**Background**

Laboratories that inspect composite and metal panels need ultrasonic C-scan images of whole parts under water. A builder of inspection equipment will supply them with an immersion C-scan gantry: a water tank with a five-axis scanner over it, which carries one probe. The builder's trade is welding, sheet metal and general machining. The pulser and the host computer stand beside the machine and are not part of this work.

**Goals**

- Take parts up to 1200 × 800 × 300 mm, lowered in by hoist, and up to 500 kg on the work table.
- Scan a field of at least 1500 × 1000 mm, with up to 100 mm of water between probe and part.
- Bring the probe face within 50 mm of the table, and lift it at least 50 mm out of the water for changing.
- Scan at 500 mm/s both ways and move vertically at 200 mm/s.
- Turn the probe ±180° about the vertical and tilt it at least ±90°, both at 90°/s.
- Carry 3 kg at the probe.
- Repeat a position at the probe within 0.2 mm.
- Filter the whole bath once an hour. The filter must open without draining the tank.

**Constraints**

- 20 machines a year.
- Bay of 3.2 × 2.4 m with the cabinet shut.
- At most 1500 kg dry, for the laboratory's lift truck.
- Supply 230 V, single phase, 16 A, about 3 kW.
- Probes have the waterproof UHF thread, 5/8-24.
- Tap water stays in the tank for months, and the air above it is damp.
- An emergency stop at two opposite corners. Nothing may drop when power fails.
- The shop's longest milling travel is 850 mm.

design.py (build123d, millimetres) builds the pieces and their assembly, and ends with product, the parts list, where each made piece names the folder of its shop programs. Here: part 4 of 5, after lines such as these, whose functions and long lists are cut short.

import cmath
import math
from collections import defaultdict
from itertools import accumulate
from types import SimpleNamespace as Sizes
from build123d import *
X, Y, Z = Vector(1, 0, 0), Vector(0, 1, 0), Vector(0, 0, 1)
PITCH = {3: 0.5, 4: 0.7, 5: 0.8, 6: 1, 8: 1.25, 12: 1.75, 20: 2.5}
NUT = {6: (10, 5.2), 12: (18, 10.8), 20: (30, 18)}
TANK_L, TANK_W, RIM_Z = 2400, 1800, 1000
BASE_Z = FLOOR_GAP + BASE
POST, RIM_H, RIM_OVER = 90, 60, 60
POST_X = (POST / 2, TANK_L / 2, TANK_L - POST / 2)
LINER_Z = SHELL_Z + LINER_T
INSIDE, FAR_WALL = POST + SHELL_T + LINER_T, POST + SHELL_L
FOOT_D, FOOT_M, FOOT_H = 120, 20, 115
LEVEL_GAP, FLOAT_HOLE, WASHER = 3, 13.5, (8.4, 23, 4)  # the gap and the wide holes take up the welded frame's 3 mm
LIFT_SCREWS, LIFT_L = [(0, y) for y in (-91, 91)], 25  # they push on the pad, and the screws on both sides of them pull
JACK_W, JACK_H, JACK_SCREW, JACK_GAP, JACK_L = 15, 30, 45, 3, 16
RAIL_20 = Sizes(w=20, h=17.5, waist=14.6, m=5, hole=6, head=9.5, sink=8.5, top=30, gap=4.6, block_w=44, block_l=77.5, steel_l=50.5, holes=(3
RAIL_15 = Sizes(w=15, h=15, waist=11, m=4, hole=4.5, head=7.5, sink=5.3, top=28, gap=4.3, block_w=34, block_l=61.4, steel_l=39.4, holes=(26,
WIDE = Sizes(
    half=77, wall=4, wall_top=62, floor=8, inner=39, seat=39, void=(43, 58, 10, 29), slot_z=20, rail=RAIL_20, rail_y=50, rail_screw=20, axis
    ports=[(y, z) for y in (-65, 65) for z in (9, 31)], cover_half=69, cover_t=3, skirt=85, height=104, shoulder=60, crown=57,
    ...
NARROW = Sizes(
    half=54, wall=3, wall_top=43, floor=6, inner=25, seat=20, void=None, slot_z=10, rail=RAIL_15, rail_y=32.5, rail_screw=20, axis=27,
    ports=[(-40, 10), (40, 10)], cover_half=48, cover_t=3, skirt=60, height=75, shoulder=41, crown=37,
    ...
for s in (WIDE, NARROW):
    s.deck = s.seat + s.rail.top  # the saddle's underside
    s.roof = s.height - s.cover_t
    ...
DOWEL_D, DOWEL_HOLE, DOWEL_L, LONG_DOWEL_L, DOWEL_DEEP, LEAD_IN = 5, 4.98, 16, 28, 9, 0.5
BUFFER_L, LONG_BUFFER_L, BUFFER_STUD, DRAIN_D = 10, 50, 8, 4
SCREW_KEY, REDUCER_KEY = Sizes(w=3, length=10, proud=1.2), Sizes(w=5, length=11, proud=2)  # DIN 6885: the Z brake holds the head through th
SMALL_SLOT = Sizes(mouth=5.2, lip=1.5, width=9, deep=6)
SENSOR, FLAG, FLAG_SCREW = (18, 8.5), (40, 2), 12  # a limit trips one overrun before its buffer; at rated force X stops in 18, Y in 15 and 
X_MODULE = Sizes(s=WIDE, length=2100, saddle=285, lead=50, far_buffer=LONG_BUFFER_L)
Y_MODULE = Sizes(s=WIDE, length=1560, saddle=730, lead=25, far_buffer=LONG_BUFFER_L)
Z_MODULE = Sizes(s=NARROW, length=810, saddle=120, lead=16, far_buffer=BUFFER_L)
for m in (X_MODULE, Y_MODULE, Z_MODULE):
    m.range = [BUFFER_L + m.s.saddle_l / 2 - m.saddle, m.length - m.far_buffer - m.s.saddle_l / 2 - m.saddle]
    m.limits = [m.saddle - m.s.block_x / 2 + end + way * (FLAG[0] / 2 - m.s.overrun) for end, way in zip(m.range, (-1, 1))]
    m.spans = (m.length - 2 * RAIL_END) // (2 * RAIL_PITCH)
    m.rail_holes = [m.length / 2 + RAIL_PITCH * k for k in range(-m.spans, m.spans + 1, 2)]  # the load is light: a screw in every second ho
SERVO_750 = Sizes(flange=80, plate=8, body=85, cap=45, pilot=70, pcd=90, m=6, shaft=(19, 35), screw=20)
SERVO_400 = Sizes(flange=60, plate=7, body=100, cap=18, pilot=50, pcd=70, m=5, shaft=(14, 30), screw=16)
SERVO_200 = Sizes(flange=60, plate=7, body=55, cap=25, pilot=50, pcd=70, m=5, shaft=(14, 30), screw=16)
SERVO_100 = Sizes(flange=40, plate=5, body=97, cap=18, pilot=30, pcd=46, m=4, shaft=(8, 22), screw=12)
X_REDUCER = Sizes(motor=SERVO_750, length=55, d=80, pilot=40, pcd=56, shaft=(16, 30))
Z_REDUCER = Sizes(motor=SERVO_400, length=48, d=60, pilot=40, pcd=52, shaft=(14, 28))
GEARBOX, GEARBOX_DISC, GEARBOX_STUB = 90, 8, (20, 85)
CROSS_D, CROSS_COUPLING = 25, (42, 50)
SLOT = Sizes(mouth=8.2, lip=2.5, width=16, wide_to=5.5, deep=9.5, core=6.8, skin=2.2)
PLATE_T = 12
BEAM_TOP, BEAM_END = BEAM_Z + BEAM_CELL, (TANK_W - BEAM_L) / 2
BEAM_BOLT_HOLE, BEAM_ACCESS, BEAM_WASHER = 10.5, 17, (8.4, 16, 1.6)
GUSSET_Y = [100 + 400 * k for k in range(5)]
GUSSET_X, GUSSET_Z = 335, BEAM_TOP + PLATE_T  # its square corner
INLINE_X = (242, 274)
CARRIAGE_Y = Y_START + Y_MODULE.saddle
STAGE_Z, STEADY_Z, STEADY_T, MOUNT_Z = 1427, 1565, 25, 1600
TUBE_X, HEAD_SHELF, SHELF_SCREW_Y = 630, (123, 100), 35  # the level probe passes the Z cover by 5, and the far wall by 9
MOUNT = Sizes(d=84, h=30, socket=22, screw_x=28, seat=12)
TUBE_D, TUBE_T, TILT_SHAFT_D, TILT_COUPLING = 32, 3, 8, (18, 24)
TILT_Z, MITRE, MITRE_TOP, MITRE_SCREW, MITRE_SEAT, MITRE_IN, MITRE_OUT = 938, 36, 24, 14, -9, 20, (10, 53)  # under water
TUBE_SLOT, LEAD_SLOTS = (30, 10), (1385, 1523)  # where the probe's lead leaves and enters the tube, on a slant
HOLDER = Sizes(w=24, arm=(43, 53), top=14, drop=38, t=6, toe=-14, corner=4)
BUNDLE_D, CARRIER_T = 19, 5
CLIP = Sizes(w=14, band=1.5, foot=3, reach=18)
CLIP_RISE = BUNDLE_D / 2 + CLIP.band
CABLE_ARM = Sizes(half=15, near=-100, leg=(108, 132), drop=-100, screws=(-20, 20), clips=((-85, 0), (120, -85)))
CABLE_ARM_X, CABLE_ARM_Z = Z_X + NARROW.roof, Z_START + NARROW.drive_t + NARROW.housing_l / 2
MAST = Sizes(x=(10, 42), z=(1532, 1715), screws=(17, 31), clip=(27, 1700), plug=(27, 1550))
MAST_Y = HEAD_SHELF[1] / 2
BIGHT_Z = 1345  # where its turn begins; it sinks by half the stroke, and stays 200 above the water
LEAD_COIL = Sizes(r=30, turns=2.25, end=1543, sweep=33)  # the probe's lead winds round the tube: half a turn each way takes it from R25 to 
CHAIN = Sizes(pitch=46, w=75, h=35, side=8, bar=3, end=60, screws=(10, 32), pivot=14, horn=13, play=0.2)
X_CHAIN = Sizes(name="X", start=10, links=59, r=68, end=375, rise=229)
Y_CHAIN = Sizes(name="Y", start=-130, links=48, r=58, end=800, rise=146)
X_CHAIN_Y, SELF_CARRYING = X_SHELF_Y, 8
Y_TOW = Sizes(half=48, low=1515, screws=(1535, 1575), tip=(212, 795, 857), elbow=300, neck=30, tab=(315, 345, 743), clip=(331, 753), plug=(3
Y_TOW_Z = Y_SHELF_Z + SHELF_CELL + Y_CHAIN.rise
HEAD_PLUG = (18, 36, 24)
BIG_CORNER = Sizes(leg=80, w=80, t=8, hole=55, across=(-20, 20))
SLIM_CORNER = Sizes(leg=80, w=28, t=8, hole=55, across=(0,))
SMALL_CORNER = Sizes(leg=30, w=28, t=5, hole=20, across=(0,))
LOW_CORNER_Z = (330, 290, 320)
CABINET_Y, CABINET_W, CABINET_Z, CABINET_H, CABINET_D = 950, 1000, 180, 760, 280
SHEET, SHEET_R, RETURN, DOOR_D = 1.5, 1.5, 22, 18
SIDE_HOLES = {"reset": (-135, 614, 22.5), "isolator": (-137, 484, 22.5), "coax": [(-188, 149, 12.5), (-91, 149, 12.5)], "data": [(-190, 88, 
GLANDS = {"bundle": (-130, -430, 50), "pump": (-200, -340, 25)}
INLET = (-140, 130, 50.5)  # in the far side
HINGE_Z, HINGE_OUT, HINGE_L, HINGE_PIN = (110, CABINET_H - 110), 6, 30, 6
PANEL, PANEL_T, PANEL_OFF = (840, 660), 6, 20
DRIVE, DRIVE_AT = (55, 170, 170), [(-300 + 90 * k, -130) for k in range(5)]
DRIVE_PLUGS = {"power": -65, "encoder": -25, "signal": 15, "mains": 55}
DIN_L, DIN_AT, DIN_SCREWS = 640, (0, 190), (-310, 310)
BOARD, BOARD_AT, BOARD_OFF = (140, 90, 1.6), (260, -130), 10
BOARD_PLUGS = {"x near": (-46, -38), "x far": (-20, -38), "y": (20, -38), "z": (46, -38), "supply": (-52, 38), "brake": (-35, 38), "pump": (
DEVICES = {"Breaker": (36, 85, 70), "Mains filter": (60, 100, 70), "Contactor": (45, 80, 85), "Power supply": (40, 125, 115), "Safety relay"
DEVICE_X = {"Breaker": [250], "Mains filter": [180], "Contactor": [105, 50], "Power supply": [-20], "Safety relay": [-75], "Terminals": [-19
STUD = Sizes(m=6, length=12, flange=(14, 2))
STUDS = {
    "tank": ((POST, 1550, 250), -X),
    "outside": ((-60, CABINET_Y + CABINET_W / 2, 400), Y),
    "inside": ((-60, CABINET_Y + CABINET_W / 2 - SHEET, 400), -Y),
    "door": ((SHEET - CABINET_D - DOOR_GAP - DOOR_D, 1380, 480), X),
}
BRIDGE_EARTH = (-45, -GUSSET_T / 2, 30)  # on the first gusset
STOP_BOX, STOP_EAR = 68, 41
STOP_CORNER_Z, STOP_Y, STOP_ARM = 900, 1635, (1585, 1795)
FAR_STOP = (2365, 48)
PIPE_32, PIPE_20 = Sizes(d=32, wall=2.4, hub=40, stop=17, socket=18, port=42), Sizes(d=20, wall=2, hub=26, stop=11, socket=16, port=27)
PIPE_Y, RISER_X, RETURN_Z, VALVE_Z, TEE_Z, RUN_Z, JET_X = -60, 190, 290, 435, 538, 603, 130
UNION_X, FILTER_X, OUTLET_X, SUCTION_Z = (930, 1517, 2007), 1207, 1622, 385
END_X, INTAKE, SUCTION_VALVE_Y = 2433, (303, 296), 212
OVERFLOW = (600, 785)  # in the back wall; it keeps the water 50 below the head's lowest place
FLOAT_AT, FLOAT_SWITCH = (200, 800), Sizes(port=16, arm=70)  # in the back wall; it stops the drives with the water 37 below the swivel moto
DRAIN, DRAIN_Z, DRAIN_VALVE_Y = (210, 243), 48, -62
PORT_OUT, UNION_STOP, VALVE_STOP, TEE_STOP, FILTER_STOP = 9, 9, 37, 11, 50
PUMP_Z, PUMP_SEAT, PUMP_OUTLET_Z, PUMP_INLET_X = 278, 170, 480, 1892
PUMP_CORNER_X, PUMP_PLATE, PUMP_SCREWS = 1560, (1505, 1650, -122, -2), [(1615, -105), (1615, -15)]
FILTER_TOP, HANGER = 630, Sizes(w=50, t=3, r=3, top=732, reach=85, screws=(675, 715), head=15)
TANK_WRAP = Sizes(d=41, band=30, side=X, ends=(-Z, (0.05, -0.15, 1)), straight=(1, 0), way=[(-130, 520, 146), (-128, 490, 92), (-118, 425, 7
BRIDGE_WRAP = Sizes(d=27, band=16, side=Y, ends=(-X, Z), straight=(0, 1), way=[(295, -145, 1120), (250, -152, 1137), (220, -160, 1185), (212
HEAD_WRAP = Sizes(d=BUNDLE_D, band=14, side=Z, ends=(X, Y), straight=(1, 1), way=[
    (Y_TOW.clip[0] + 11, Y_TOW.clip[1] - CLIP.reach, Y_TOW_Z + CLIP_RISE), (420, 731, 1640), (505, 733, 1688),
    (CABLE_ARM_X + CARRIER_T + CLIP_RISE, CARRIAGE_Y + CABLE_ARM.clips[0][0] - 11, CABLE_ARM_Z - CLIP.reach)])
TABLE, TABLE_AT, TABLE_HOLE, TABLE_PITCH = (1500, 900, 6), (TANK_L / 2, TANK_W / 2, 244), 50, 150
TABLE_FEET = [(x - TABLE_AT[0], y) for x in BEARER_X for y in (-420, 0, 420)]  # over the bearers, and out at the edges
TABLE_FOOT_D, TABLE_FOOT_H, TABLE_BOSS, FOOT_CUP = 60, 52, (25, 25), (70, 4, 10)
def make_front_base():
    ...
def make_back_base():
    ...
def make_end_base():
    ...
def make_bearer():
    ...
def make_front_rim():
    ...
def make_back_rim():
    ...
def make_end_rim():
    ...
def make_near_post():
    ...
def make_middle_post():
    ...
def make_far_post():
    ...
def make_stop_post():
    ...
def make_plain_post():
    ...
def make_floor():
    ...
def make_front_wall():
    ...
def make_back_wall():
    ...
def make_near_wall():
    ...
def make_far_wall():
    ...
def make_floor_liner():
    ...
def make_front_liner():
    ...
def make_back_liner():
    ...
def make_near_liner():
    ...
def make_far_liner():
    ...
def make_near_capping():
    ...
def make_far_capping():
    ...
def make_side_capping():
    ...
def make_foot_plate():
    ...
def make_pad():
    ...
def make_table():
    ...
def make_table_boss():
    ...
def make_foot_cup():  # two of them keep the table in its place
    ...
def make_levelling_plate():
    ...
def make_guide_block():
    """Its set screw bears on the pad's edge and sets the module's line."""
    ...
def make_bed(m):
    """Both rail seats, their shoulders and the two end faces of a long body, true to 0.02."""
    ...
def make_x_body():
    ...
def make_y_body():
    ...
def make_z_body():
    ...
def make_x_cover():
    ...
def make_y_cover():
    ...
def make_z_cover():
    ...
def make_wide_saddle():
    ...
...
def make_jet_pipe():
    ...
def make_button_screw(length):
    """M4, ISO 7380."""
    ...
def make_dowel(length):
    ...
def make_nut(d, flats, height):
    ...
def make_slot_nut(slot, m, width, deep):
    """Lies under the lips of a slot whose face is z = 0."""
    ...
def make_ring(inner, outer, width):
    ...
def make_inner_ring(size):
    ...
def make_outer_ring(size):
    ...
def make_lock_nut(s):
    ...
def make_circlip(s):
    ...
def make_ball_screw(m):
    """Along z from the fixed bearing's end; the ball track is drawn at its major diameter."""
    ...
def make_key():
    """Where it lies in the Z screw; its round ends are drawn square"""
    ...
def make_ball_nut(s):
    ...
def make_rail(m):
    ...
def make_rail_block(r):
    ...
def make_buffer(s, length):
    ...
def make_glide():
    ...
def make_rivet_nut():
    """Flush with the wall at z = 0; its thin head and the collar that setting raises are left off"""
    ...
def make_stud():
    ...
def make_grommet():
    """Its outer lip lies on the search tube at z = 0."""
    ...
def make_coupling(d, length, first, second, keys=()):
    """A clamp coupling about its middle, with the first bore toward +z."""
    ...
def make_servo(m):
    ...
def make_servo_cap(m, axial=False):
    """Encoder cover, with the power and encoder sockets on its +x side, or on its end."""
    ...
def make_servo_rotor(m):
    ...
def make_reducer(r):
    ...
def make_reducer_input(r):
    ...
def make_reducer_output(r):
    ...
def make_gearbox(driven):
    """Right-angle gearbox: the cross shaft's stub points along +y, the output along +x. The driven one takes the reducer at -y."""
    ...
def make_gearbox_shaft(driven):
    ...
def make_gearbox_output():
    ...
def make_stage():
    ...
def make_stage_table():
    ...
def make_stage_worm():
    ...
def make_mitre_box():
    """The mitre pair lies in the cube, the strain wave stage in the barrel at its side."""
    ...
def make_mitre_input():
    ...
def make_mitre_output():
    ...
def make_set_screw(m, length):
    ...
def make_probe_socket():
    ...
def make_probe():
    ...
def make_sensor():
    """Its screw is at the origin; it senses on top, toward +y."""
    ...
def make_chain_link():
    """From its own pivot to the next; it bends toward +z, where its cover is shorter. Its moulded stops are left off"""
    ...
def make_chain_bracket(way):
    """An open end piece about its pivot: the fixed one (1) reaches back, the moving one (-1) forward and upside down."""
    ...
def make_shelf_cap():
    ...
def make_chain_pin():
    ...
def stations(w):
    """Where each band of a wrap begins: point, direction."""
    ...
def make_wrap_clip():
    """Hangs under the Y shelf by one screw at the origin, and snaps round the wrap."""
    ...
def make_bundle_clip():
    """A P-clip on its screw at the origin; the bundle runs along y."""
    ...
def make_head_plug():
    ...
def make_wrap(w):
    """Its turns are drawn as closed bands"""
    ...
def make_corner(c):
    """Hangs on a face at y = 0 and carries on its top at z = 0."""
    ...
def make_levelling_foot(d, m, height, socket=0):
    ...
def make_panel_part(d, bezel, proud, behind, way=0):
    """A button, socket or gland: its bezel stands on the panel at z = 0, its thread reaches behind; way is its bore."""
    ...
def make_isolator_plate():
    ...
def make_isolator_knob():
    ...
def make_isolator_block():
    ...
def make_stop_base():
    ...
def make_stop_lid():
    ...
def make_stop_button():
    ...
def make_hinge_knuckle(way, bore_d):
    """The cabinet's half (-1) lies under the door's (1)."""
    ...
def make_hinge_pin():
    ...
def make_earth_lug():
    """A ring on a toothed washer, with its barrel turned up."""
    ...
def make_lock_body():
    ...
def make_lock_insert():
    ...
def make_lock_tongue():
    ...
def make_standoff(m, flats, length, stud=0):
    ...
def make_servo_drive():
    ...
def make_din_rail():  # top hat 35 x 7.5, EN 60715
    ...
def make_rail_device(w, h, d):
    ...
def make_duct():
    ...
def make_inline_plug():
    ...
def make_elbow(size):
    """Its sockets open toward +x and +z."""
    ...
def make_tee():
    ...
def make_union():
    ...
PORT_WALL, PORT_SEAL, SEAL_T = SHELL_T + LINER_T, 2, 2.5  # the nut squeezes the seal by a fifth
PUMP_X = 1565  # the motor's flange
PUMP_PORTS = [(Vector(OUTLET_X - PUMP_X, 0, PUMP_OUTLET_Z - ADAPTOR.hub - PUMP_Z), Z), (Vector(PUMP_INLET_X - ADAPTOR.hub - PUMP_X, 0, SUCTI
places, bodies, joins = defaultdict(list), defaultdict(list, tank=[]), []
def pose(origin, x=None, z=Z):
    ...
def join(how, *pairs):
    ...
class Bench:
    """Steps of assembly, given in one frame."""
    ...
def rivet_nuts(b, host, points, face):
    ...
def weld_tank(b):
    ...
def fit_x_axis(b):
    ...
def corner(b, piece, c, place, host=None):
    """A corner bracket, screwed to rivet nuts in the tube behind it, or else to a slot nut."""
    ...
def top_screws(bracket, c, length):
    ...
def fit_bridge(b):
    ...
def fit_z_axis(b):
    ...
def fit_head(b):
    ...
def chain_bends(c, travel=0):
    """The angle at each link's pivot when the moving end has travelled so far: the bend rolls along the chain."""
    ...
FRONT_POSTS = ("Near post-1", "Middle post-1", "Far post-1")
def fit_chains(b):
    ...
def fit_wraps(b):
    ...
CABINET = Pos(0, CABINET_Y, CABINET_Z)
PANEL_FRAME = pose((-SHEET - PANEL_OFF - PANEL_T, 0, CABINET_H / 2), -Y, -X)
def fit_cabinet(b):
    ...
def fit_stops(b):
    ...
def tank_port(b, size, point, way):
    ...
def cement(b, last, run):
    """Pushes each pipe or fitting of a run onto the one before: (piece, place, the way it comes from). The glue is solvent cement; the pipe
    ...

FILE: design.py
def fit_water(b):
    e, u, y = PIPE_32.stop, UNION_STOP, PIPE_Y
    length = lambda piece, start, way: (piece, pose(start, z=way), way)
    elbow = lambda point, came, goes, piece="Elbow 32": (piece, pose(point, -came, goes), came)
    union = lambda x, z, way, piece="Union": (piece, pose((x, y, z), z=X), way)
    ports = [tank_port(b, PIPE_32, (RISER_X, POST, RETURN_Z), -Y), tank_port(b, PIPE_20, (JET_X, POST, TEE_Z), -Y)]
    intake = cement(b, tank_port(b, PIPE_32, (FAR_WALL, *INTAKE), X), [length("Nipple pipe", (FAR_WALL + PORT_OUT, *INTAKE), X), elbow((END_X, *INTAKE), X, -Y)])
    weir = Vector(OVERFLOW[0], TANK_W - POST, OVERFLOW[1])
    spout = weir + Y * (END_X - FAR_WALL)
    cement(b, tank_port(b, PIPE_32, weir, Y), [length("Nipple pipe", weir + Y * PORT_OUT, Y), elbow(spout, Y, -Z), length("Stub pipe", spout - Z * e, -Z)])  # takes a hose to the floor drain
    level = b.on(pose((FLOAT_AT[0], TANK_W - POST, FLOAT_AT[1]), z=Y))
    level.put("Float seal", Pos(0, 0, -PORT_WALL - SEAL_T), -Z, 30)
    level.put("Float switch", Location(), -Z, 70)
    level.put("Float nut", Location(), Z, 40)
    last = cement(b, tank_port(b, PIPE_32, (*DRAIN, BASE_Z), -Z), [
        length("Stub pipe", (*DRAIN, BASE_Z - PORT_OUT), -Z), elbow((*DRAIN, DRAIN_Z), -Z, -Y), length("Delivery pipe", (DRAIN[0], DRAIN[1] - e, DRAIN_Z), -Y)])
    place = pose((DRAIN[0], DRAIN_VALVE_Y, DRAIN_Z), Z, Y)
    join("glue", (last, b.unit([("Valve", place), ("Valve handle", place * Rot(90, 0, 0), "drain handle")], -Y, 40)[0]))
    for x, z, host in zip(POST_X, LOW_CORNER_Z, FRONT_POSTS):
        corner(b, "Big corner", BIG_CORNER, Pos(x, 0, z), host)  # the middle one comes off to lower the filter's bowl
    rivet_nuts(b, FRONT_POSTS[1], [(FILTER_X, 0, z) for z in HANGER.screws], -Y)
    bracket = corner(b, "Pump corner", BIG_CORNER, Pos(PUMP_CORNER_X, 0, PUMP_SEAT - PLATE_T), "Front base-1")
    bracket.put("Pump plate", Location(), -Y, 150)
    top_screws(bracket, BIG_CORNER, 16)
    clip_x = POST_X[2] + BIG_CORNER.across[0]
    b.put("Pipe clip", Pos(clip_x, y, LOW_CORNER_Z[2]), Z, 100)
    b.screws(6, 16, [(clip_x, -BIG_CORNER.hole, LOW_CORNER_Z[2] - BIG_CORNER.t)], Z)

    loop, place = Bench(), Pos(PUMP_X, y, PUMP_Z)
    loop.unit([("Pump motor", place), ("Pump cowl", place), ("Pump head", place)], Z, 50)
    outlet, inlet = (loop.put("Pump adaptor", place * pose(mouth, z=way), way, 30) for mouth, way in PUMP_PORTS)
    last = cement(loop, inlet, [
        length("Stub pipe", (PUMP_INLET_X, y, SUCTION_Z), X), union(UNION_X[2], SUCTION_Z, X), length("Suction pipe", (UNION_X[2] + u, y, SUCTION_Z), X),
        elbow((END_X, y, SUCTION_Z), X, -Z), length("Short pipe", (END_X, y, SUCTION_Z - e), -Z), elbow((END_X, y, INTAKE[1]), -Z, Y), length("Filter pipe", (END_X, y + e, INTAKE[1]), Y)])
    place = pose((END_X, SUCTION_VALVE_Y, INTAKE[1]), X, Y)  # with this valve shut, the check union lets pump and filter be opened on a full tank
    valve, _ = loop.unit([("Valve", place), ("Valve handle", place, "suction handle")], Y, 40)
    join("glue", (last, valve), (cement(loop, valve, [length("Nipple pipe", (END_X, SUCTION_VALVE_Y + VALVE_STOP, INTAKE[1]), Y)]), intake))
    last = cement(loop, outlet, [
        length("Stub pipe", (OUTLET_X, y, PUMP_OUTLET_Z), Z), elbow((OUTLET_X, y, RUN_Z), Z, -X), length("Link pipe", (OUTLET_X - e, y, RUN_Z), -X),
        union(UNION_X[1], RUN_Z, -X), length("Delivery pipe", (UNION_X[1] - u, y, RUN_Z), -X)])
    place = Pos(FILTER_X, y, RUN_Z)
    head, _, _ = loop.unit([("Filter head", place), ("Filter bowl", place), ("Filter cartridge", place)], -X, 40)
    join("glue", (last, head))
    loop.put("Filter hanger", Pos(FILTER_X, 0, FILTER_TOP), Z, 30)
    loop.screws(5, 12, [(FILTER_X + x, y, FILTER_TOP + HANGER.t) for x in (-HANGER.head, HANGER.head)], -Z)
    tee = cement(loop, head, [
        length("Filter pipe", (FILTER_X - FILTER_STOP, y, RUN_Z), -X), union(UNION_X[0], RUN_Z, -X, "Check union"), length("Return pipe", (UNION_X[0] - u, y, RUN_Z), -X),
        elbow((RISER_X, y, RUN_Z), -X, -Z), length("Nipple pipe", (RISER_X, y, RUN_Z - e), -Z), ("Tee", pose((RISER_X, y, TEE_Z), -X), -Z)])
    last = cement(loop, tee, [length("Branch pipe", (RISER_X - e, y, TEE_Z), -X), elbow((JET_X, y, TEE_Z), -X, Y, "Elbow 20"), length("Jet pipe", (JET_X, y + PIPE_20.stop, TEE_Z), Y)])
    join("glue", (last, ports[1]))
    last, place = cement(loop, tee, [length("Short pipe", (RISER_X, y, TEE_Z - TEE_STOP), -Z)]), pose((RISER_X, y, VALVE_Z), -Y)
    valve, _ = loop.unit([("Valve", place), ("Valve handle", place, "return handle")], -Z, 40)
    join("glue", (last, valve))
    last = cement(loop, valve, [length("Riser pipe", (RISER_X, y, VALVE_Z - VALVE_STOP), -Z), elbow((RISER_X, y, RETURN_Z), -Z, Y), length("Port pipe", (RISER_X, y + e, RETURN_Z), Y)])
    join("glue", (last, ports[0]))
    b.fit("water loop", loop, -Y, 620)
    b.screws(6, 16, [(FILTER_X, -HANGER.t, z) for z in HANGER.screws], Y)
    b.screws(8, 20, [(x, across, PUMP_SEAT - PLATE_T) for x, across in PUMP_SCREWS], Z)


def fit_table(b):
    table = Bench("tank", Pos(*TABLE_AT))
    plate = table.put("Table", Location(), Z, 50)
    low = -TABLE_BOSS[1]
    join("weld", *[(boss, plate) for boss in table.each("Table boss", [Pos(x, y, low) for x, y in TABLE_FEET], -Z, 30)])  # underneath, so that the top is flat
    for k, (x, y) in enumerate(TABLE_FEET):
        leg = Bench("tank", table.frame)
        join("rests", (leg.put("Table foot", Pos(x, y, LINER_Z - TABLE_AT[2]), -Z, 30), "Floor liner-1"))
        leg.put("Nut M12", Pos(x, y, low - NUT[12][1]), Z, 30)
        table.fit(f"table leg {k + 1}", leg, -Z, 40)
    b.fit("table", table, Z, 1000)
    join("rests", (b.put("Sample", Pos(*TABLE_AT[:2], TABLE_AT[2] + TABLE[2]), Z, 1000), plate))


# ======== Cables. A way is a list of (body, corner); corners are rounded. What lies in the cabinet, the chains and the tube is ========

# Ties hold the fixed runs to the frame, the mast and the tube, and the cables to the chains' ends; they are left off
LIGHT_CABLE, DARK_CABLE, EARTH_CABLE = "#b9b9b4 plastic", "black rubber", "#7fb032 plastic"
LANE, WIDE_LANE, LAYER = 8, 14, 7.6  # across the X and the Y chain
# Name: diameter, drive (None: the interface board, the safety relay, a socket or an earth lug), seat in a wrap. The first eight ride both chains, the next five the X chain.
# The probe's lead is triaxial and every motor cable is screened; in wraps and chains, sensor and encoder cables lie between the probe's lead and the motors' power
LEADS = {
    "probe": (3, None, 1), "z": (4.5, None, 2), "tilt encoder": (5.5, 4, 7), "swivel encoder": (5.5, 3, 0), "z encoder": (5.5, 2, 3), "tilt power": (7, 4, 6), "swivel power": (6, 3, 5), "z power": (7, 2, 4),
    "y power": (7, 1, 13), "y encoder": (5.5, 1, 11), "y near": (4, None, 8), "y far": (4, None, 9), "bridge earth": (4, None, 14),
    "x power": (7, 0, 15), "x encoder": (5.5, 0, 17), "x earth": (4, None, 16), "x near": (4.5, None, 19), "x far": (4.5, None, 18), "near stop": (4.5, None, 10), "far stop": (4.5, None, 12),
}
SEATS = [0j, *[cmath.rect(7.4, math.tau * k / 7) for k in range(7)], *[cmath.rect(13.8, math.tau * k / 12) for k in range(12)]]  # across a wrap
HEAD_SEATS = {"probe": 6.3 + 0j, "tilt encoder": 3.4 + 3.7j, "swivel encoder": 3.4 - 3.7j, "tilt power": -3.1 + 2.9j, "swivel power": -2.7 - 3.9j}  # across the head's bundle


def on(body, *corners):
    return [(body, Vector(p)) for p in corners]


def rounded_way(d, way):
    """The marks (body, point, heading) of a way with its corners rounded."""
    marks = []
    for k, ((body, a), (next_body, b)) in enumerate(zip(way, way[1:])):
        heading, length = (b - a).normalized(), (b - a).length
        reach = min(length / 2, 10 * d)
        start, end = a + heading * reach * (k > 0), b - heading * reach * (k < len(way) - 2)
        marks += [(body, start, heading), (next_body, end, heading)] if (end - start).length > d else [(body, start if k == 0 else end, heading)]
    return marks


def laid(d, marks, finish=DARK_CABLE):
    return {"d": d, "finish": finish, "through": [[body, [round(v, 2) for v in p], [round(v, 4) for v in heading]] for body, p, heading in marks]}


def cable(d, way, finish=DARK_CABLE):
    return laid(d, rounded_way(d, way), finish)


def bight():
    """The sleeved bundle along the arm, down from its far clip, round a free turn and up through the clip on the mast.
    The free length is 850; the two clips are never more than 560 apart."""
    x, z = CABLE_ARM_X + CARRIER_T + CLIP_RISE, CABLE_ARM_Z - CLIP.reach
    down = Vector(x, CARRIAGE_Y + CABLE_ARM.clips[1][0] - CLIP.reach, CABLE_ARM_Z + CABLE_ARM.clips[1][1])
    up = Vector(TUBE_X + MAST.clip[0] + CLIP.reach, CARRIAGE_Y + MAST_Y + CARRIER_T + CLIP_RISE, MAST.clip[1])
    across, r = Vector(up.X - down.X, up.Y - down.Y, 0), z - down.Z - CLIP.w / 2
    turn = Vector(down.X, down.Y, BIGHT_Z)
    return [("carriage", stations(HEAD_WRAP)[-1][0], Y), ("carriage", Vector(x, down.Y - r, z), Y), ("carriage", down + Z * CLIP.w / 2, -Z), ("carriage", turn, -Z),
            ("carriage", turn + across / 2 - Z * across.length / 2, across.normalized()), ("carriage", turn + across, Z), ("slide", up - Z * CLIP.w, Z), ("slide", up + Z * CLIP.w, Z)]


def in_bundle(seat):
    """One lead's marks through the head wrap and the bight."""
    marks, side = [], Z
    for body, p, heading in [("carriage", *mark) for mark in stations(HEAD_WRAP)[:-1:2]] + bight():
        side = (side - heading * side.dot(heading)).normalized() if abs(side.dot(heading)) < 0.9 else marks[-1][2] * -side.dot(heading)
        marks.append((body, p + side * seat.real + heading.cross(side) * seat.imag, heading))
    return marks


def lead_coil():
    """From the coupler on the mast round the tube and down to its upper grommet."""
    c, quarters = LEAD_COIL, round(4 * LEAD_COIL.turns)
    marks = []
    for k in range(1, quarters):
        out = Vector(math.cos(-k * math.pi / 2), math.sin(-k * math.pi / 2), 0)
        z = MAST.plug[1] + (c.end - MAST.plug[1]) * k / (quarters - 1)
        marks.append(("slide" if k <= quarters // 2 else "tube", Vector(TUBE_X, CARRIAGE_Y, z) + out * c.r, out.cross(Z)))
    return marks


def in_wrap(w, body, seat):
    across = lambda way: way.cross(w.side).normalized()
    return on(body, *[p + across(way) * seat.imag + across(way).cross(way) * seat.real for p, way in stations(w)])


def in_chain(pivots, number, lanes, lane, fixed, before, after):
    """Through every link, from a corner so far before the first pivot to one so far after the last."""
    spot = Pos(0, lane * (number // 2 - (lanes - 1) / 2), LAYER * (number % 2 - 0.5))
    ends = [(fixed, pivots[0][1] * Pos(-before, 0, 0)), *pivots, (pivots[-1][0], pivots[-1][1] * Pos(after, 0, 0))]
    return [(body, (place * spot).position) for body, place in ends]


def into_socket(motor, m, kind, body, number=0):
    """The last stretch into a motor's power or encoder socket."""
    y, z = (-0.17 if kind == "power" else 0.17) * m.flange, -m.body - m.cap / 3
    return on(body, *[(places[motor][number] * Pos(m.flange / 2 + 12 + x, y, z)).position for x in (45, 0)])


def on_panel(*corners):
    return on("tank", *[(CABINET * PANEL_FRAME * Pos(*p)).position for p in corners])


def drive_plug(number, kind):
    """Out of a plug on a drive's front."""
    x, y = DRIVE_AT[number]
    return [(x - 11, y + DRIVE_PLUGS[kind], DRIVE[2] + 14 + z) for z in (0, 35 + abs(DRIVE_PLUGS[kind] - DRIVE_PLUGS["power"]) / 4)]


def terminal(device, side, shift=0, number=0, out=35):
    """Out of the top (1) or the bottom (-1) of a device on the rail."""
    x, y = DEVICE_X[device][number] + shift, DIN_AT[1] + side * DEVICES[device][1] / 2
    return [(x, y, 25), (x, y + side * out, 25)]


def board_plug(name, shift=0):
    x, y = BOARD_PLUGS[name]
    return [(BOARD_AT[0] + x + shift, BOARD_AT[1] + y, BOARD_OFF + BOARD[2] + z) for z in (0, 60)]


def earth_lug(number, out=60):
    x, y = EARTH_AT[number]
    return [(x - LUG.reach, y, z) for z in (LUG.h, out)]


def off_stud(body, name, out=45):
    point, way = STUDS[name]
    return on(body, *[Vector(point) - Z * LUG.reach + way * (STUD.flange[1] + z) for z in (LUG.h, out)])


def behind_side(spot, depth):
    """Out of the back of a part in the cabinet's near side."""
    return on("tank", *[(spot[0], CABINET_Y - CABINET_W / 2 + depth + y, CABINET_Z + spot[1]) for y in (0, 60)])


def out_of_cabinet(name, seat):
    """From its driver or input along the cabinet's floor, down through the gland and up the wrap."""
    drive, (x, y, _), low = LEADS[name][1], GLANDS["bundle"], CABINET_Z + 80 + seat.imag
    if drive is not None:
        way = on_panel(*drive_plug(drive, name.split()[1]))
        way += on("tank", (way[-1][1].X, way[-1][1].Y, low), (x + seat.real, way[-1][1].Y - 110, low))
    elif "stop" in name:
        start = terminal("Safety relay", -1, 5 if "near" in name else -5, out=45)
        way = on_panel(*start, (start[0][0] + 60, 85, 75), (140, 30, 75), (140, -220, 90)) + on("tank", (x + seat.real, 760, low))
    elif name == "probe":
        way = behind_side(SIDE_HOLES["coax"][0], 14) + on("tank", (x - 40, 620, low + 50), (x + seat.real, 620, low))
    elif "earth" in name:
        way = on_panel(*earth_lug(name != "x earth", 60 + 15 * (name != "x earth")), (EARTH_AT[0][0], -290, 90)) + on("tank", (x + seat.real, 1200, low))
    else:
        way = on_panel(*board_plug(name if name in BOARD_PLUGS else "y", {"y near": -5, "y far": 5}.get(name, 0)))
        way += on("tank", (x + seat.real, way[-1][1].Y - 10, low))
    return way + on("tank", (x + seat.real, CABINET_Y + y - seat.imag, low)) + in_wrap(TANK_WRAP, "tank", seat)


def machine_cables(x_pivots, y_pivots):
    sensor = lambda number, *spots: [(places["Sensor"][number] * Pos(x, y, SENSOR[1] / 2)).position for x, y in spots]
    z_loop = [(338, 775, 1645), (340, 850, 1690), (342, 850, 1790), (372, 872, 1860)]
    beside = lambda corners, y, z: [Vector(p) + Vector(0, y, z) for p in corners]
    head = lambda body, *spots: on(body, *[(TUBE_X + x, CARRIAGE_Y + y, z) for x, y, z in spots])
    head_plug = lambda *spots: [(Y_TOW.plug[0], Y_TOW.plug[1] + y, Y_TOW_Z + 15) for y in spots]
    coupler, motor_top = (MAST.plug[0], MAST_Y + CARRIER_T, MAST.plug[1]), MOUNT_Z + MOUNT.h + SERVO_100.body + SERVO_100.cap + 12
    plug = lambda x, *spots: [(x, BEAM_END + 45 + y, BEAM_TOP + 18) for y in spots]
    tube = lambda *spots: on("tube", *[(TUBE_X, CARRIAGE_Y - y, z) for y, z in spots])
    low, high = LEAD_SLOTS
    lug = Vector(GUSSET_X + LUG.reach, GUSSET_Y[0] - LUG.h, GUSSET_Z) + Vector(BRIDGE_EARTH)
    ends = {
        "probe": head("slide", (45, 66, 1760), (15, 85, 1760), (15, 85, 1620), (coupler[0], 110, coupler[2]), (coupler[0], coupler[1] + 12, coupler[2])),
        "bridge earth": on("bridge", (305, -122, 1150), (lug.X, -100, lug.Z), lug),
        "z": on("carriage", (240, 765, 1630), *head_plug(-55, -HEAD_PLUG[1] / 2)),
        "x earth": on("tank", (-55, -125, 860), (-52, -160, 940), (-55, -163, 1035)),
        "x near": on("tank", (-55, -112, 860), (-10, -75, 990), (60, -63, 1073), *sensor(0, (-60, 18), (-9, 18))),
        "x far": on("tank", (-55, -110, 850), (-25, -40, 900), (-8, 120, 914), (15, 200, 914), (15, 1620, 914), (-8, 1680, 935), (-8, 1815, 1000), (70, 1863, 1055), *sensor(2, (60, 0), (9, 0))),
        "near stop": on("tank", (-68, -122, 880), (-70, -20, 888), (-70, 103, 877), (-70, 248, 908), (-75, 430, 946), (-82, 800, 943), (-106, 1071, 943), (-60, 1470, 944), (-40, 1540, 927), (-40, STOP_Y - STOP_BOX / 2, 927)),
        "far stop": on("tank", (-60, -112, 845), (-10, -90, 850), (2330, -90, 850), (2390, -50, 880), (2380, -25, 1016), (FAR_STOP[0], FAR_STOP[1] - STOP_BOX / 2, 1016)),
    }
    for kind, side in (("power", -1), ("encoder", 1)):
        ends[f"x {kind}"] = on("tank", (-58 + 5 * side, -135, 860), (-33 + 12 * side, -175, 930)) + into_socket("Large motor", SERVO_750, kind, "tank")
        ends[f"y {kind}"] = on("bridge", (315, -105 + 4 * side, 1160), (312, -92 + 4 * side, 1215), (285, -80, 1275 + 10 * side)) + into_socket("Large motor", SERVO_750, kind, "bridge", 1)
        ends[f"z {kind}"] = on("carriage", (262, 755, 1634 + 4 * side), *beside(z_loop, 3.2 * side, 0)) + into_socket("Z motor", SERVO_400, kind, "carriage")
        ends[f"swivel {kind}"] = head("slide", (45 + 3 * side, 66, 1765), (45 + 4 * side, 105, 1765), (45 + 4 * side, 105, 1585), (70 + 4 * side, 40, 1555), (60 + 4 * side, -130 - 4 * side, 1555), (-45, -130 - 4 * side, 1545)) + into_socket("Swivel motor", SERVO_200, kind, "slide")
        # An open loop over the swivel's axis takes up the half turn each way
        y = -0.17 * SERVO_100.flange * side
        ends[f"tilt {kind}"] = head("slide", (45, 66 + 3.5 * side, 1770), (80, 30 + 4 * side, motor_top + 106), (20, -20 + 4 * side, motor_top + 106)) + head("tube", (0, y, motor_top + 53), (0, y, motor_top))
    for name, x in zip(("y near", "y far"), INLINE_X):
        ends[name] = on("bridge", (312, -116, 1150), (x + 25, -105, 1200), *plug(x, -90, -42))

    cables = []
    for k, (name, (d, _, seat)) in enumerate(LEADS.items()):
        way, finish = out_of_cabinet(name, SEATS[seat]), LIGHT_CABLE if k < 8 else DARK_CABLE
        if k < 13:
            way += in_chain(x_pivots, 12 - k, 7, LANE, "tank", 128, 95)
        if k < 8:
            way += in_wrap(BRIDGE_WRAP, "bridge", SEATS[seat]) + in_chain(y_pivots, k, 4, WIDE_LANE, "bridge", 104, 65)
        if name in HEAD_SEATS:
            bundle = in_bundle(HEAD_SEATS[name])
            way += on("carriage", (way[-1][1].X, bundle[0][1].Y, bundle[0][1].Z), bundle[0][1])
            cables.append(laid(d, rounded_way(d, way) + bundle[1:-1] + rounded_way(d, [bundle[-1][:2]] + ends[name]), finish))
        else:
            cables.append(cable(d, way + ends[name], finish))
    # The wet lead has a 6.5 mm plug that passes the slots and their grommets; it is tied along the tube, and runs inside it only through the swivel stage
    coil = lead_coil()
    off_coil = [coil[-1][:2], *head("tube", *[(x, -LEAD_COIL.sweep, LEAD_COIL.end) for x in (LEAD_COIL.sweep, 0)])]
    through_tube = off_coil + tube(*[(8.5, z) for z in (high, high - 30, low + 30, low)], (30, low - 20), (18, low - 55), (18, TILT_Z + 90), (45, TILT_Z + 60), (45, TILT_Z + 30))
    to_probe = on("probe", *[(TUBE_X, CARRIAGE_Y - y, TILT_Z - HOLDER.drop + 2.5) for y in (45, 4.5)])
    wet_lead = [("slide", head("slide", (coupler[0], coupler[1] - 16, coupler[2]))[0][1], -Y), *coil[:-1], *rounded_way(3, through_tube + to_probe)]
    level = [(FLOAT_AT[0], y, FLOAT_AT[1]) for y in (TANK_W - POST + 18, TANK_W - 20)]
    return cables + [
        laid(3, wet_lead),
        laid(BUNDLE_D, bight()),  # the sleeve round the head's five leads
        cable(15, on("carriage", *z_loop)),  # the wrap round the Z motor's two
        cable(4.5, on("carriage", *head_plug(HEAD_PLUG[1] / 2, 45), (400, 900, 1630), (450, 958, 1690), *sensor(6, (60, 0), (9, 0))), LIGHT_CABLE),
        cable(4.5, on("tank", *level, (130, 1850, 800), (-110, 1850, 830), (-110, 1740, 927), (-40, 1720, 927), (-40, STOP_Y + STOP_BOX / 2, 927))),
        cable(4, on("bridge", *plug(INLINE_X[0], 42, 85), (290, 50, 1340), (345, 45, 1388), (370, 150, 1385), *sensor(4, (60, 0), (9, 0)))),
        cable(4, on("bridge", *plug(INLINE_X[1], 42, 80), (305, 45, 1330), (345, 38, 1385), (358, 150, 1385), (358, 1380, 1380), *sensor(5, (60, 0), (9, 0)))),
        cable(4.5, on("tank", *sensor(0, (9, 18)), *sensor(1, (-9, 18)))),
        cable(4.5, on("tank", *sensor(2, (-9, 18)), *sensor(3, (9, 18)))),
        cable(4.5, on("carriage", *sensor(6, (-9, 18)), *sensor(7, (9, 18)))),
    ]


def cabinet_cables():
    link = lambda d, start, end, *between: cable(d, on_panel(*start, *between, *end[::-1]))
    inlet = on("tank", *[(INLET[0], CABINET_Y + CABINET_W / 2 - y, CABINET_Z + INLET[1]) for y in (30, 80)])
    isolator = lambda z: behind_side((SIDE_HOLES["isolator"][0], SIDE_HOLES["isolator"][1] + z), SHEET + 60)
    x, y = GLANDS["pump"][0], CABINET_Y + GLANDS["pump"][1]
    to_pump = [(x, y, 560), (x, y, 110), (-275, 560, 30), (-280, 740, 10), (-230, 800, 130), (-80, 760, 50), (100, 600, 30), (1490, 420, 55), (1490, -30, 55), (1490, -30, 195), (1490, 60, 215), (1490, 60, 375), (1490, PIPE_Y + 46, 375)]
    spare = [(1520, -90, 400), (1530, -90, 500), (1600, -90, 562), (1660, -90, 630), (1730, -92, 600), (1680, -98, 548), (1550, -99, 560), (1455, -100, 535), (1450, -102, 460),
             (1520, -106, 475), (1600, -108, 555), (1660, -112, 520), (OUTLET_X, -130, 445), (OUTLET_X, PIPE_Y - 23, 445)]
    return [
        cable(5, on("tank", *spare)),  # from the pump's terminal box to its dry-run switch; the spare length is tied up in loops
        cable(9, inlet + on("tank", (-150, 1370, 665), (-137, 700, 650)) + isolator(-14)[::-1]),
        cable(4, inlet + on_panel((EARTH_AT[2][0] - 25, 0, 130), *earth_lug(2, 110)[::-1]), EARTH_CABLE),
        cable(4, on_panel(*earth_lug(3, 70)) + on("tank", (-98, 1385, 520)) + off_stud("tank", "inside", 60)[::-1], EARTH_CABLE),
        cable(4, on_panel(*earth_lug(4, 130)) + on("tank", (-200, 1400, 620), (-215, 1410, 380)) + off_stud("door", "door", 55)[::-1], EARTH_CABLE),  # slack for the door's swing
        cable(4, off_stud("tank", "outside", 100) + off_stud("tank", "tank", 70)[::-1], EARTH_CABLE),
        cable(8, isolator(14) + on_panel((340, 290, 60), *terminal("Breaker", 1, out=58)[::-1])),
        link(8, terminal("Breaker", -1, out=47), terminal("Mains filter", -1, out=40)),
        link(8, terminal("Mains filter", 1, -15), terminal("Contactor", 1, out=45)),
        link(6, terminal("Mains filter", 1, 0, out=50), terminal("Contactor", 1, number=1, out=60)),
        link(6, terminal("Mains filter", 1, 15, out=65), terminal("Power supply", 1, out=52)),
        link(8, terminal("Contactor", -1, out=55), terminal("Terminals", -1, 60, out=68)),
        *[link(7, terminal("Terminals", -1, 25 * k - 65, out=70), drive_plug(k, "mains"), (DRIVE_AT[k][0] - 11, 80, 200)) for k in range(5)],
        link(4, terminal("Power supply", -1, -10, out=20), terminal("Safety relay", -1, out=32)),
        link(4, terminal("Power supply", -1, 10, out=35), board_plug("supply"), (100, 85, 72)),
        link(4, terminal("Safety relay", 1, 5, out=75), terminal("Contactor", 1, -14, out=85)),
        link(4, board_plug("pump"), terminal("Contactor", -1, 14, 1, out=50), (200, 85, 72)),
        link(4, board_plug("brake"), terminal("Safety relay", -1, 9, out=60), (100, 80, 90)),
        link(4, terminal("Safety relay", 1, 9, out=45), drive_plug(2, "power"), (-66, 285, 200), (-100, -130, 240)),
        link(4, drive_plug(2, "power"), drive_plug(4, "power"), (-100, -195, 241), (20, -195, 241)),  # from the Z brake's cores on to the tilt brake's
        link(4, terminal("Safety relay", 1, -5), drive_plug(0, "signal"), (-340, 270, 60), (-345, 0, 200)),
        *[link(5, drive_plug(k, "signal"), drive_plug(k + 1, "signal")) for k in range(4)],
        *[link(4, board_plug("drives"), drive_plug(k, "signal"), (BOARD_AT[0] + 30, -160 - 6 * k, 250), (DRIVE_AT[k][0] + 30, -160 - 6 * k, 260)) for k in range(3)],
        cable(6, on_panel(*drive_plug(4, "signal"), (330, -230, 200)) + behind_side(SIDE_HOLES["data"][0], 22)[::-1]),
        cable(6, on_panel(*board_plug("host"), (380, -200, 70)) + behind_side(SIDE_HOLES["data"][1], 22)[::-1]),
        cable(3, on_panel(*board_plug("host", 8), (390, -150, 70)) + behind_side(SIDE_HOLES["coax"][1], 14)[::-1]),
        cable(4, behind_side(SIDE_HOLES["reset"], 42) + on_panel((300, 320, 70), (0, 320, 40), *terminal("Safety relay", 1, out=70)[::-1])),
        cable(14, on_panel(*terminal("Contactor", -1, number=1, out=60), (120, 85, 130)) + on("tank", *to_pump)),
    ]

# ======== Words for the product ========

STEEL, INOX, DRAWN, ALU, EXTRUDED = "mild steel S235", "stainless steel 304", "steel DC01", "aluminium 6061-T6", "aluminium 6063-T6"
BLUE, GREY, BLACK, RED, PIPE_GREY = "#0c47a8 paint", "#c4c6c4 paint", "black paint", "#d4202c plastic", "#2b2d31 plastic"
SILVER, DARK, BRIGHT = "anodised aluminium", "black anodised aluminium", "stainless steel"


def copies(piece, name):
    return [place * piece for place in places[name]]


def made(material, finish, *names):
    return {name: {"folder": name.lower().replace(" ", "_"), "material": material, "finish": finish} for name in names}


def bought(what, material, finish, grams, threads=(), **more):
    return {"bought": what, "material": material, "finish": finish, "grams": grams, **({"threads": threads} if threads else {}), **more}


def female(points, way, d, depth, pitch=None):
    return [{"male": False, "d": d, "pitch": pitch or PITCH[d], "from": tuple(Vector(p)), "to": tuple(Vector(p) + way * depth)} for p in points]


def male(d, start, end, pitch=None):
    return [{"male": True, "d": d, "pitch": pitch or PITCH[d], "from": (0, 0, start), "to": (0, 0, end)}]


def joint(name, kind, on, moves, at, axis, limits=None, **more):
    return {"name": name, "type": kind, "on": on, "moves": moves, "at": tuple(at), "axis": tuple(axis), **({"range": limits} if limits else {}), **more}


def rotor(name, on, at, axis):
    return joint(name, "hinge", on, name, at, axis)


def geared(follows, drive, ratio, *between):
    return {"follows": follows, "drive": drive, "ratio": ratio, "between": between, "unit": True}


def chain_joints(c, pivots):
    """A hinge at every link but the first, which never leaves the shelf; the last pin closes the loop."""
    axis = -Y if c is X_CHAIN else X
    most, sag = max(chain_bends(c)) + 1, lambda before: 2 * ("link" in before)  # the shelf keeps the second link from sagging
    hinges = [joint(body, "hinge", before, body, place.position, axis, [round(-sag(before) - bent, 2), round(most - bent, 2)], limp=True)
              for (before, _), (body, place), bent in zip(pivots, pivots[1:], chain_bends(c)[1:])]
    return hinges, {"between": [pivots[-2][0], pivots[-1][0]], "at": tuple(pivots[-1][1].position), "axis": tuple(axis)}


def scan(*moves):
    now, stages = defaultdict(float), []
    for seconds, goal in moves:
        start = dict(now)
        count = max(1, *[math.ceil(abs(goal.get(name, now[name]) - now[name]) / (CHAIN.pitch / 2)) for name in "xy"])
        for k in range(1, count + 1):
            move = {name: start.get(name, 0) + (value - start.get(name, 0)) * k / count for name, value in goal.items()}
            for name, c in (("x", X_CHAIN), ("y", Y_CHAIN)):
                bends = zip(chain_bends(c, move.get(name, now[name])), chain_bends(c)[:-SELF_CARRYING])
                move.update({f"{name} link {i}": a - b for i, (a, b) in enumerate(bends, 1) if i > 1})
            move = {name: round(value, 3) for name, value in move.items() if not stages or abs(value - now[name]) > 0.001}
            now.update(move)
            stages.append({"move": move, "seconds": round(seconds / count, 4), "steady": True})
    return stages


if __name__ == "__main__":
    site = Bench()
    weld_tank(site)
    fit_water(site)
    fit_table(site)
    x_axis = fit_x_axis(site)
    y_axis = fit_bridge(site)
    z_axis = fit_z_axis(site)
    head = fit_head(site)
    x_pivots, y_pivots = fit_chains(site)
    fit_cabinet(site)
    fit_stops(site)
    fit_wraps(site)

    assembly = Compound(children=[
        *copies(make_front_base(), "Front base"),  # Front base
        *copies(make_back_base(), "Back base"),  # Back base
        *copies(make_end_base(), "End base"),  # End base
        *copies(make_bearer(), "Bearer"),  # Bearer
        *copies(make_foot_plate(), "Foot plate"),  # Foot plate
        *copies(make_floor(), "Floor"),  # Floor
        *copies(make_front_wall(), "Front wall"),  # Front wall
        *copies(make_back_wall(), "Back wall"),  # Back wall
        *copies(make_near_wall(), "Near wall"),  # Near wall
        *copies(make_far_wall(), "Far wall"),  # Far wall
        *copies(make_near_post(), "Near post"),  # Near post
        *copies(make_middle_post(), "Middle post"),  # Middle post
        *copies(make_far_post(), "Far post"),  # Far post
        *copies(make_stop_post(), "Stop post"),  # Stop post
        *copies(make_plain_post(), "Plain post"),  # Plain post
        *copies(make_front_rim(), "Front rim"),  # Front rim
        *copies(make_back_rim(), "Back rim"),  # Back rim
        *copies(make_end_rim(), "End rim"),  # End rim
        *copies(make_pad(), "Pad"),  # Pad
        *copies(make_floor_liner(), "Floor liner"),  # Floor liner
        *copies(make_front_liner(), "Front liner"),  # Front liner
        *copies(make_back_liner(), "Back liner"),  # Back liner
        *copies(make_near_liner(), "Near liner"),  # Near liner
        *copies(make_far_liner(), "Far liner"),  # Far liner
        *copies(make_near_capping(), "Near capping"),  # Near capping
        *copies(make_far_capping(), "Far capping"),  # Far capping
        *copies(make_side_capping(), "Side capping"),  # Side capping
        *copies(make_foot_cup(), "Foot cup"),  # Foot cup
        *copies(make_table_boss(), "Table boss"),  # Table boss
        *copies(make_table(), "Table"),  # Table
        *copies(make_cross_shaft(), "Cross shaft"),  # Cross shaft
        *copies(make_search_tube(), "Search tube"),  # Search tube
        *copies(make_tilt_shaft(), "Tilt shaft"),  # Tilt shaft
        *copies(make_tube_foot(), "Tube foot"),  # Tube foot
        *copies(make_probe_holder(), "Probe holder"),  # Probe holder
        *copies(make_x_body(), "X body"),  # X body
        *copies(make_y_body(), "Y body"),  # Y body
        *copies(make_z_body(), "Z body"),  # Z body
        *copies(make_x_cover(), "X cover"),  # X cover
        *copies(make_y_cover(), "Y cover"),  # Y cover
        *copies(make_z_cover(), "Z cover"),  # Z cover
        *copies(make_beam(), "Beam"),  # Beam
        *copies(make_x_shelf(), "X shelf"),  # X shelf
        *copies(make_y_shelf(), "Y shelf"),  # Y shelf
        *copies(make_cabinet_rail(), "Cabinet rail"),  # Cabinet rail
        *copies(make_accessory_rail(), "Accessory rail"),  # Accessory rail
        *copies(make_levelling_plate(), "Levelling plate"),  # Levelling plate
        *copies(make_guide_block(), "Guide block"),  # Guide block
        *copies(make_wide_saddle(), "Wide saddle"),  # Wide saddle
        *copies(make_narrow_saddle(), "Narrow saddle"),  # Narrow saddle
        *copies(make_wide_nut_block(), "Wide nut block"),  # Wide nut block
        *copies(make_narrow_nut_block(), "Narrow nut block"),  # Narrow nut block
        *copies(make_wide_drive_block(), "Wide drive block"),  # Wide drive block
        *copies(make_narrow_drive_block(), "Narrow drive block"),  # Narrow drive block
        *copies(make_wide_idle_block(), "Wide idle block"),  # Wide idle block
        *copies(make_narrow_idle_block(), "Narrow idle block"),  # Narrow idle block
        *copies(make_wide_housing(), "Wide housing"),  # Wide housing
        *copies(make_narrow_housing(), "Narrow housing"),  # Narrow housing
        *copies(make_reducer_plate(), "Reducer plate"),  # Reducer plate
        *copies(make_bridge_foot(), "Bridge foot"),  # Bridge foot
        *copies(make_carriage_plate(), "Carriage plate"),  # Carriage plate
        *copies(make_gusset(), "Gusset"),  # Gusset
        *copies(make_end_gusset(), "End gusset"),  # End gusset
        *copies(make_gusset_sole(), "Gusset sole"),  # Gusset sole
        *copies(make_upright(), "Upright"),  # Upright
        *copies(make_housing_upright(), "Housing upright"),  # Housing upright
        *copies(make_shelf_post(), "Shelf post"),  # Shelf post
        *copies(make_shelf_arm(), "Shelf arm"),  # Shelf arm
        *copies(make_pump_plate(), "Pump plate"),  # Pump plate
        *copies(make_stop_plate(), "Stop plate"),  # Stop plate
        *copies(make_slide_plate(), "Slide plate"),  # Slide plate
        *copies(make_stage_shelf(), "Stage shelf"),  # Stage shelf
        *copies(make_steady(), "Steady"),  # Steady
        *copies(make_tube_hub(), "Tube hub"),  # Tube hub
        *copies(make_motor_mount(), "Motor mount"),  # Motor mount
        *copies(make_window_cover(), "Window cover"),  # Window cover
        *copies(make_narrow_window_cover(), "Narrow window cover"),  # Narrow window cover
        *copies(make_cable_arm(), "Cable arm"),  # Cable arm
        *copies(make_cable_mast(), "Cable mast"),  # Cable mast
        *copies(make_beam_cap(), "Beam cap"),  # Beam cap
        *copies(make_x_tow_bracket(), "X tow bracket"),  # X tow bracket
        *copies(make_y_tow_bracket(), "Y tow bracket"),  # Y tow bracket
        *copies(make_flag(), "Flag"),  # Flag
        *copies(make_filter_hanger(), "Filter hanger"),  # Filter hanger
        *copies(make_bush(), "Bush"),  # Bush
        *copies(make_cabinet_shell(), "Cabinet shell"),  # Cabinet shell
        *copies(make_cabinet_top(), "Cabinet top"),  # Cabinet top
        *copies(make_cabinet_floor(), "Cabinet floor"),  # Cabinet floor
        *copies(make_door(), "Door"),  # Door
        *copies(make_door_gasket(), "Door gasket"),  # Door gasket
        *copies(make_mounting_plate(), "Mounting plate"),  # Mounting plate
        *copies(make_interface_board(), "Interface board"),  # Interface board
        *copies(make_stub_pipe(), "Stub pipe"),  # Stub pipe
        *copies(make_port_pipe(), "Port pipe"),  # Port pipe
        *copies(make_riser_pipe(), "Riser pipe"),  # Riser pipe
        *copies(make_short_pipe(), "Short pipe"),  # Short pipe
        *copies(make_nipple_pipe(), "Nipple pipe"),  # Nipple pipe

        *copies(make_return_pipe(), "Return pipe"),  # Return pipe
        *copies(make_filter_pipe(), "Filter pipe"),  # Filter pipe
        *copies(make_delivery_pipe(), "Delivery pipe"),  # Delivery pipe
        *copies(make_link_pipe(), "Link pipe"),  # Link pipe
        *copies(make_suction_pipe(), "Suction pipe"),  # Suction pipe
        *copies(make_branch_pipe(), "Branch pipe"),  # Branch pipe
        *copies(make_jet_pipe(), "Jet pipe"),  # Jet pipe
        *copies(make_bed(X_MODULE), "X epoxy bed"),  # X epoxy bed
        *copies(make_bed(Y_MODULE), "Y epoxy bed"),  # Y epoxy bed
        *copies(make_rail(X_MODULE), "X rail"),  # X rail
        *copies(make_rail_block(RAIL_20), "X rail block"),  # X rail block
        *copies(make_ball_screw(X_MODULE), "X screw"),  # X screw
        *copies(make_ball_nut(WIDE), "X ball nut"),  # X ball nut
        *copies(make_rail(Y_MODULE), "Y rail"),  # Y rail
        *copies(make_rail_block(RAIL_20), "Y rail block"),  # Y rail block
        *copies(make_ball_screw(Y_MODULE), "Y screw"),  # Y screw
        *copies(make_ball_nut(WIDE), "Y ball nut"),  # Y ball nut
        *copies(make_rail(Z_MODULE), "Z rail"),  # Z rail
        *copies(make_rail_block(RAIL_15), "Z rail block"),  # Z rail block
        *copies(make_ball_screw(Z_MODULE), "Z screw"),  # Z screw
        *copies(make_ball_nut(NARROW), "Z ball nut"),  # Z ball nut
        *copies(make_inner_ring(WIDE.bearing), "Wide thrust inner ring"),  # Wide thrust inner ring
        *copies(make_inner_ring(WIDE.idle_bearing), "Wide floating inner ring"),  # Wide floating inner ring
        *copies(make_outer_ring(WIDE.bearing), "Wide thrust outer ring"),  # Wide thrust outer ring
        *copies(make_outer_ring(WIDE.idle_bearing), "Wide floating outer ring"),  # Wide floating outer ring
        *copies(make_lock_nut(WIDE), "Wide lock nut"),  # Wide lock nut
        *copies(make_circlip(WIDE), "Wide circlip"),  # Wide circlip
        *copies(make_inner_ring(NARROW.bearing), "Narrow thrust inner ring"),  # Narrow thrust inner ring
        *copies(make_inner_ring(NARROW.idle_bearing), "Narrow floating inner ring"),  # Narrow floating inner ring
        *copies(make_outer_ring(NARROW.bearing), "Narrow thrust outer ring"),  # Narrow thrust outer ring
        *copies(make_outer_ring(NARROW.idle_bearing), "Narrow floating outer ring"),  # Narrow floating outer ring
        *copies(make_lock_nut(NARROW), "Narrow lock nut"),  # Narrow lock nut
        *copies(make_circlip(NARROW), "Narrow circlip"),  # Narrow circlip
        *copies(make_coupling(*WIDE.coupling, WIDE.drive_end[0], SERVO_750.shaft[0]), "Wide coupling"),  # Wide coupling
        *copies(make_coupling(*NARROW.coupling, NARROW.drive_end[0], Z_REDUCER.shaft[0], (SCREW_KEY, REDUCER_KEY)), "Narrow coupling"),  # Narrow coupling
        *copies(make_coupling(*CROSS_COUPLING, GEARBOX_STUB[0], CROSS_D), "Shaft coupling"),  # Shaft coupling
        *copies(make_coupling(*TILT_COUPLING, TILT_SHAFT_D, TILT_SHAFT_D), "Tilt coupling"),  # Tilt coupling
        *copies(make_key(), "Key"),  # Key
        *copies(make_buffer(NARROW, BUFFER_L), "Buffer"),  # Buffer
        *copies(make_buffer(WIDE, BUFFER_L), "Wide buffer"),  # Wide buffer
        *copies(make_buffer(WIDE, LONG_BUFFER_L), "Long buffer"),  # Long buffer
        *copies(make_glide(), "Cover glide"),  # Cover glide
        *copies(make_rivet_nut(), "Rivet nut"),  # Rivet nut
        *copies(make_ring(*WASHER), "Washer"),  # Washer
        *copies(make_ring(*BEAM_WASHER), "Washer M8"),  # Washer M8
        *copies(make_set_screw(6, JACK_L), "Line screw"),  # Line screw
        *copies(make_set_screw(8, LIFT_L), "Lift screw"),  # Lift screw
        *copies(make_stud(), "Earth stud"),  # Earth stud
        *copies(make_nut(6, *NUT[6]), "Nut M6"),  # Nut M6
        *copies(make_grommet(), "Grommet"),  # Grommet
        *copies(make_sensor(), "Sensor"),  # Sensor
        *copies(make_slot_nut(SMALL_SLOT, 4, 8.4, 5), "Sensor nut"),  # Sensor nut
        *copies(make_slot_nut(SLOT, 6, 12.6, 7), "Slot nut"),  # Slot nut
        *copies(make_servo(SERVO_750), "Large motor"),  # Large motor
        *copies(make_servo_cap(SERVO_750), "Large motor cap"),  # Large motor cap
        *copies(make_servo_rotor(SERVO_750), "Large motor rotor"),  # Large motor rotor
        *copies(make_servo(SERVO_400), "Z motor"),  # Z motor
        *copies(make_servo_cap(SERVO_400), "Z motor cap"),  # Z motor cap
        *copies(make_servo_rotor(SERVO_400), "Z motor rotor"),  # Z motor rotor
        *copies(make_servo(SERVO_200), "Swivel motor"),  # Swivel motor
        *copies(make_servo_cap(SERVO_200), "Swivel motor cap"),  # Swivel motor cap
        *copies(make_servo_rotor(SERVO_200), "Swivel motor rotor"),  # Swivel motor rotor
        *copies(make_servo(SERVO_100), "Tilt motor"),  # Tilt motor
        *copies(make_servo_cap(SERVO_100, axial=True), "Tilt motor cap"),  # Tilt motor cap
        *copies(make_servo_rotor(SERVO_100), "Tilt motor rotor"),  # Tilt motor rotor
        *copies(make_reducer(X_REDUCER), "X reducer"),  # X reducer
        *copies(make_reducer_input(X_REDUCER), "X reducer input"),  # X reducer input
        *copies(make_reducer_output(X_REDUCER), "X reducer output"),  # X reducer output
        *copies(make_reducer(Z_REDUCER), "Z reducer"),  # Z reducer
        *copies(make_reducer_input(Z_REDUCER), "Z reducer input"),  # Z reducer input
        *copies(make_reducer_output(Z_REDUCER), "Z reducer output"),  # Z reducer output
        *copies(make_gearbox(True), "Gearbox"),  # Gearbox
        *copies(make_gearbox_shaft(True), "Gearbox shaft"),  # Gearbox shaft
        *copies(make_gearbox_output(), "Gearbox output"),  # Gearbox output
        *copies(make_gearbox(False), "Far gearbox"),  # Far gearbox
        *copies(make_gearbox_shaft(False), "Far gearbox shaft"),  # Far gearbox shaft
        *copies(make_gearbox_output(), "Far gearbox output"),  # Far gearbox output
        *copies(make_stage(), "Swivel stage"),  # Swivel stage
        *copies(make_stage_table(), "Swivel table"),  # Swivel table
        *copies(make_stage_worm(), "Swivel worm"),  # Swivel worm
        *copies(make_mitre_box(), "Mitre box"),  # Mitre box
        *copies(make_mitre_input(), "Mitre input"),  # Mitre input
        *copies(make_mitre_output(), "Mitre output"),  # Mitre output
        *copies(make_button_screw(10), "Cover screw"),  # Cover screw
        *copies(make_dowel(DOWEL_L), "Dowel"),  # Dowel
        *copies(make_dowel(LONG_DOWEL_L), "Long dowel"),  # Long dowel
        *copies(make_set_screw(5, 10), "Set screw"),  # Set screw
        *copies(make_probe_socket(), "Probe socket"),  # Probe socket
        *copies(make_probe(), "Probe"),  # Probe
        *copies(make_chain_link(), "X chain link"),  # X chain link
        *copies(make_chain_pin(), "X chain pin"),  # X chain pin
        *copies(make_chain_bracket(1), "X chain foot"),  # X chain foot
        *copies(make_chain_bracket(-1), "X chain head"),  # X chain head
        *copies(make_chain_link(), "Y chain link"),  # Y chain link
        *copies(make_chain_pin(), "Y chain pin"),  # Y chain pin
        *copies(make_chain_bracket(1), "Y chain foot"),  # Y chain foot
        *copies(make_chain_bracket(-1), "Y chain head"),  # Y chain head
        *copies(make_shelf_cap(), "Shelf cap"),  # Shelf cap
        *copies(make_wrap_clip(), "Wrap clip"),  # Wrap clip
        *copies(make_wrap(TANK_WRAP), "Tank wrap"),  # Tank wrap
        *copies(make_wrap(BRIDGE_WRAP), "Bridge wrap"),  # Bridge wrap
        *copies(make_wrap(HEAD_WRAP), "Head wrap"),  # Head wrap
        *copies(make_bundle_clip(), "Bundle clip"),  # Bundle clip
        *copies(make_head_plug(), "Head plug"),  # Head plug
        *copies(make_panel_part(12, 16, 12, 16), "Probe coupler"),  # Probe coupler
        *copies(make_corner(BIG_CORNER), "Big corner"),  # Big corner
        *copies(make_corner(BIG_CORNER), "Pump corner"),  # Pump corner
        *copies(make_corner(SLIM_CORNER), "Slim corner"),  # Slim corner
        *copies(make_corner(SMALL_CORNER), "Small corner"),  # Small corner
        *copies(make_levelling_foot(FOOT_D, FOOT_M, FOOT_H), "Levelling foot"),  # Levelling foot
        *copies(make_levelling_foot(TABLE_FOOT_D, 12, TABLE_FOOT_H, 6), "Table foot"),  # Table foot
        *copies(make_nut(20, *NUT[20]), "Nut M20"),  # Nut M20
        *copies(make_nut(12, *NUT[12]), "Nut M12"),  # Nut M12
        *copies(make_nut(22, 27, 5), "Nut M22"),  # Nut M22
        *copies(make_nut(12, 15, 3), "Socket nut"),  # Socket nut
        *copies(make_nut(24, 29, 4), "Nut M24"),  # Nut M24
        *copies(make_nut(50, 60, 7), "Nut M50"),  # Nut M50
        *copies(make_nut(25, 32, 6), "Nut M25"),  # Nut M25
        *copies(make_panel_part(22, 30, 13, 42), "Reset button"),  # Reset button
        *copies(make_panel_part(12, 16, 12, 14), "Coaxial socket"),  # Coaxial socket
        *copies(make_panel_part(24, 34, 10, 22), "Data socket"),  # Data socket
        *copies(make_panel_part(50, 70, 55, 30), "Mains inlet"),  # Mains inlet
        *copies(make_panel_part(50, 62, 30, 12, 41), "Large gland"),  # Large gland
        *copies(make_panel_part(25, 34, 26, 10, 14.2), "Small gland"),  # Small gland
        *copies(make_isolator_plate(), "Isolator plate"),  # Isolator plate
        *copies(make_isolator_knob(), "Isolator knob"),  # Isolator knob
        *copies(make_isolator_block(), "Isolator block"),  # Isolator block
        *copies(make_stop_base(), "Stop base"),  # Stop base
        *copies(make_stop_lid(), "Stop lid"),  # Stop lid
        *copies(make_stop_button(), "Stop button"),  # Stop button
        *copies(make_hinge_knuckle(-1, HINGE_PIN - 0.04), "Hinge knuckle"),  # Hinge knuckle
        *copies(make_hinge_knuckle(1, HINGE_PIN + 0.1), "Hinge socket"),  # Hinge socket
        *copies(make_hinge_pin(), "Hinge pin"),  # Hinge pin
        *copies(make_earth_lug(), "Earth lug"),  # Earth lug
        *copies(make_lock_body(), "Lock body"),  # Lock body
        *copies(make_lock_insert(), "Lock insert"),  # Lock insert
        *copies(make_lock_tongue(), "Lock tongue"),  # Lock tongue
        *copies(make_standoff(6, 10, PANEL_OFF), "Plate standoff"),  # Plate standoff
        *copies(make_standoff(3, 5.5, BOARD_OFF, 5), "Board standoff"),  # Board standoff
        *copies(make_servo_drive(), "Large drive"),  # Large drive
        *copies(make_servo_drive(), "Small drive"),  # Small drive
        *copies(make_din_rail(), "DIN rail"),  # DIN rail
        *copies(make_rail_device(*DEVICES["Breaker"]), "Breaker"),  # Breaker
        *copies(make_rail_device(*DEVICES["Mains filter"]), "Mains filter"),  # Mains filter
        *copies(make_rail_device(*DEVICES["Contactor"]), "Contactor"),  # Contactor
        *copies(make_rail_device(*DEVICES["Power supply"]), "Power supply"),  # Power supply
        *copies(make_rail_device(*DEVICES["Safety relay"]), "Safety relay"),  # Safety relay
        *copies(make_rail_device(*DEVICES["Terminals"]), "Terminals"),  # Terminals
        *copies(make_duct(), "Wiring duct"),  # Wiring duct
        *copies(make_inline_plug(), "Inline plug"),  # Inline plug
        *copies(make_elbow(PIPE_32), "Elbow 32"),  # Elbow 32
        *copies(make_elbow(PIPE_20), "Elbow 20"),  # Elbow 20
        *copies(make_tee(), "Tee"),  # Tee
        *copies(make_union(), "Union"),  # Union
        *copies(make_union(), "Check union"),  # Check union
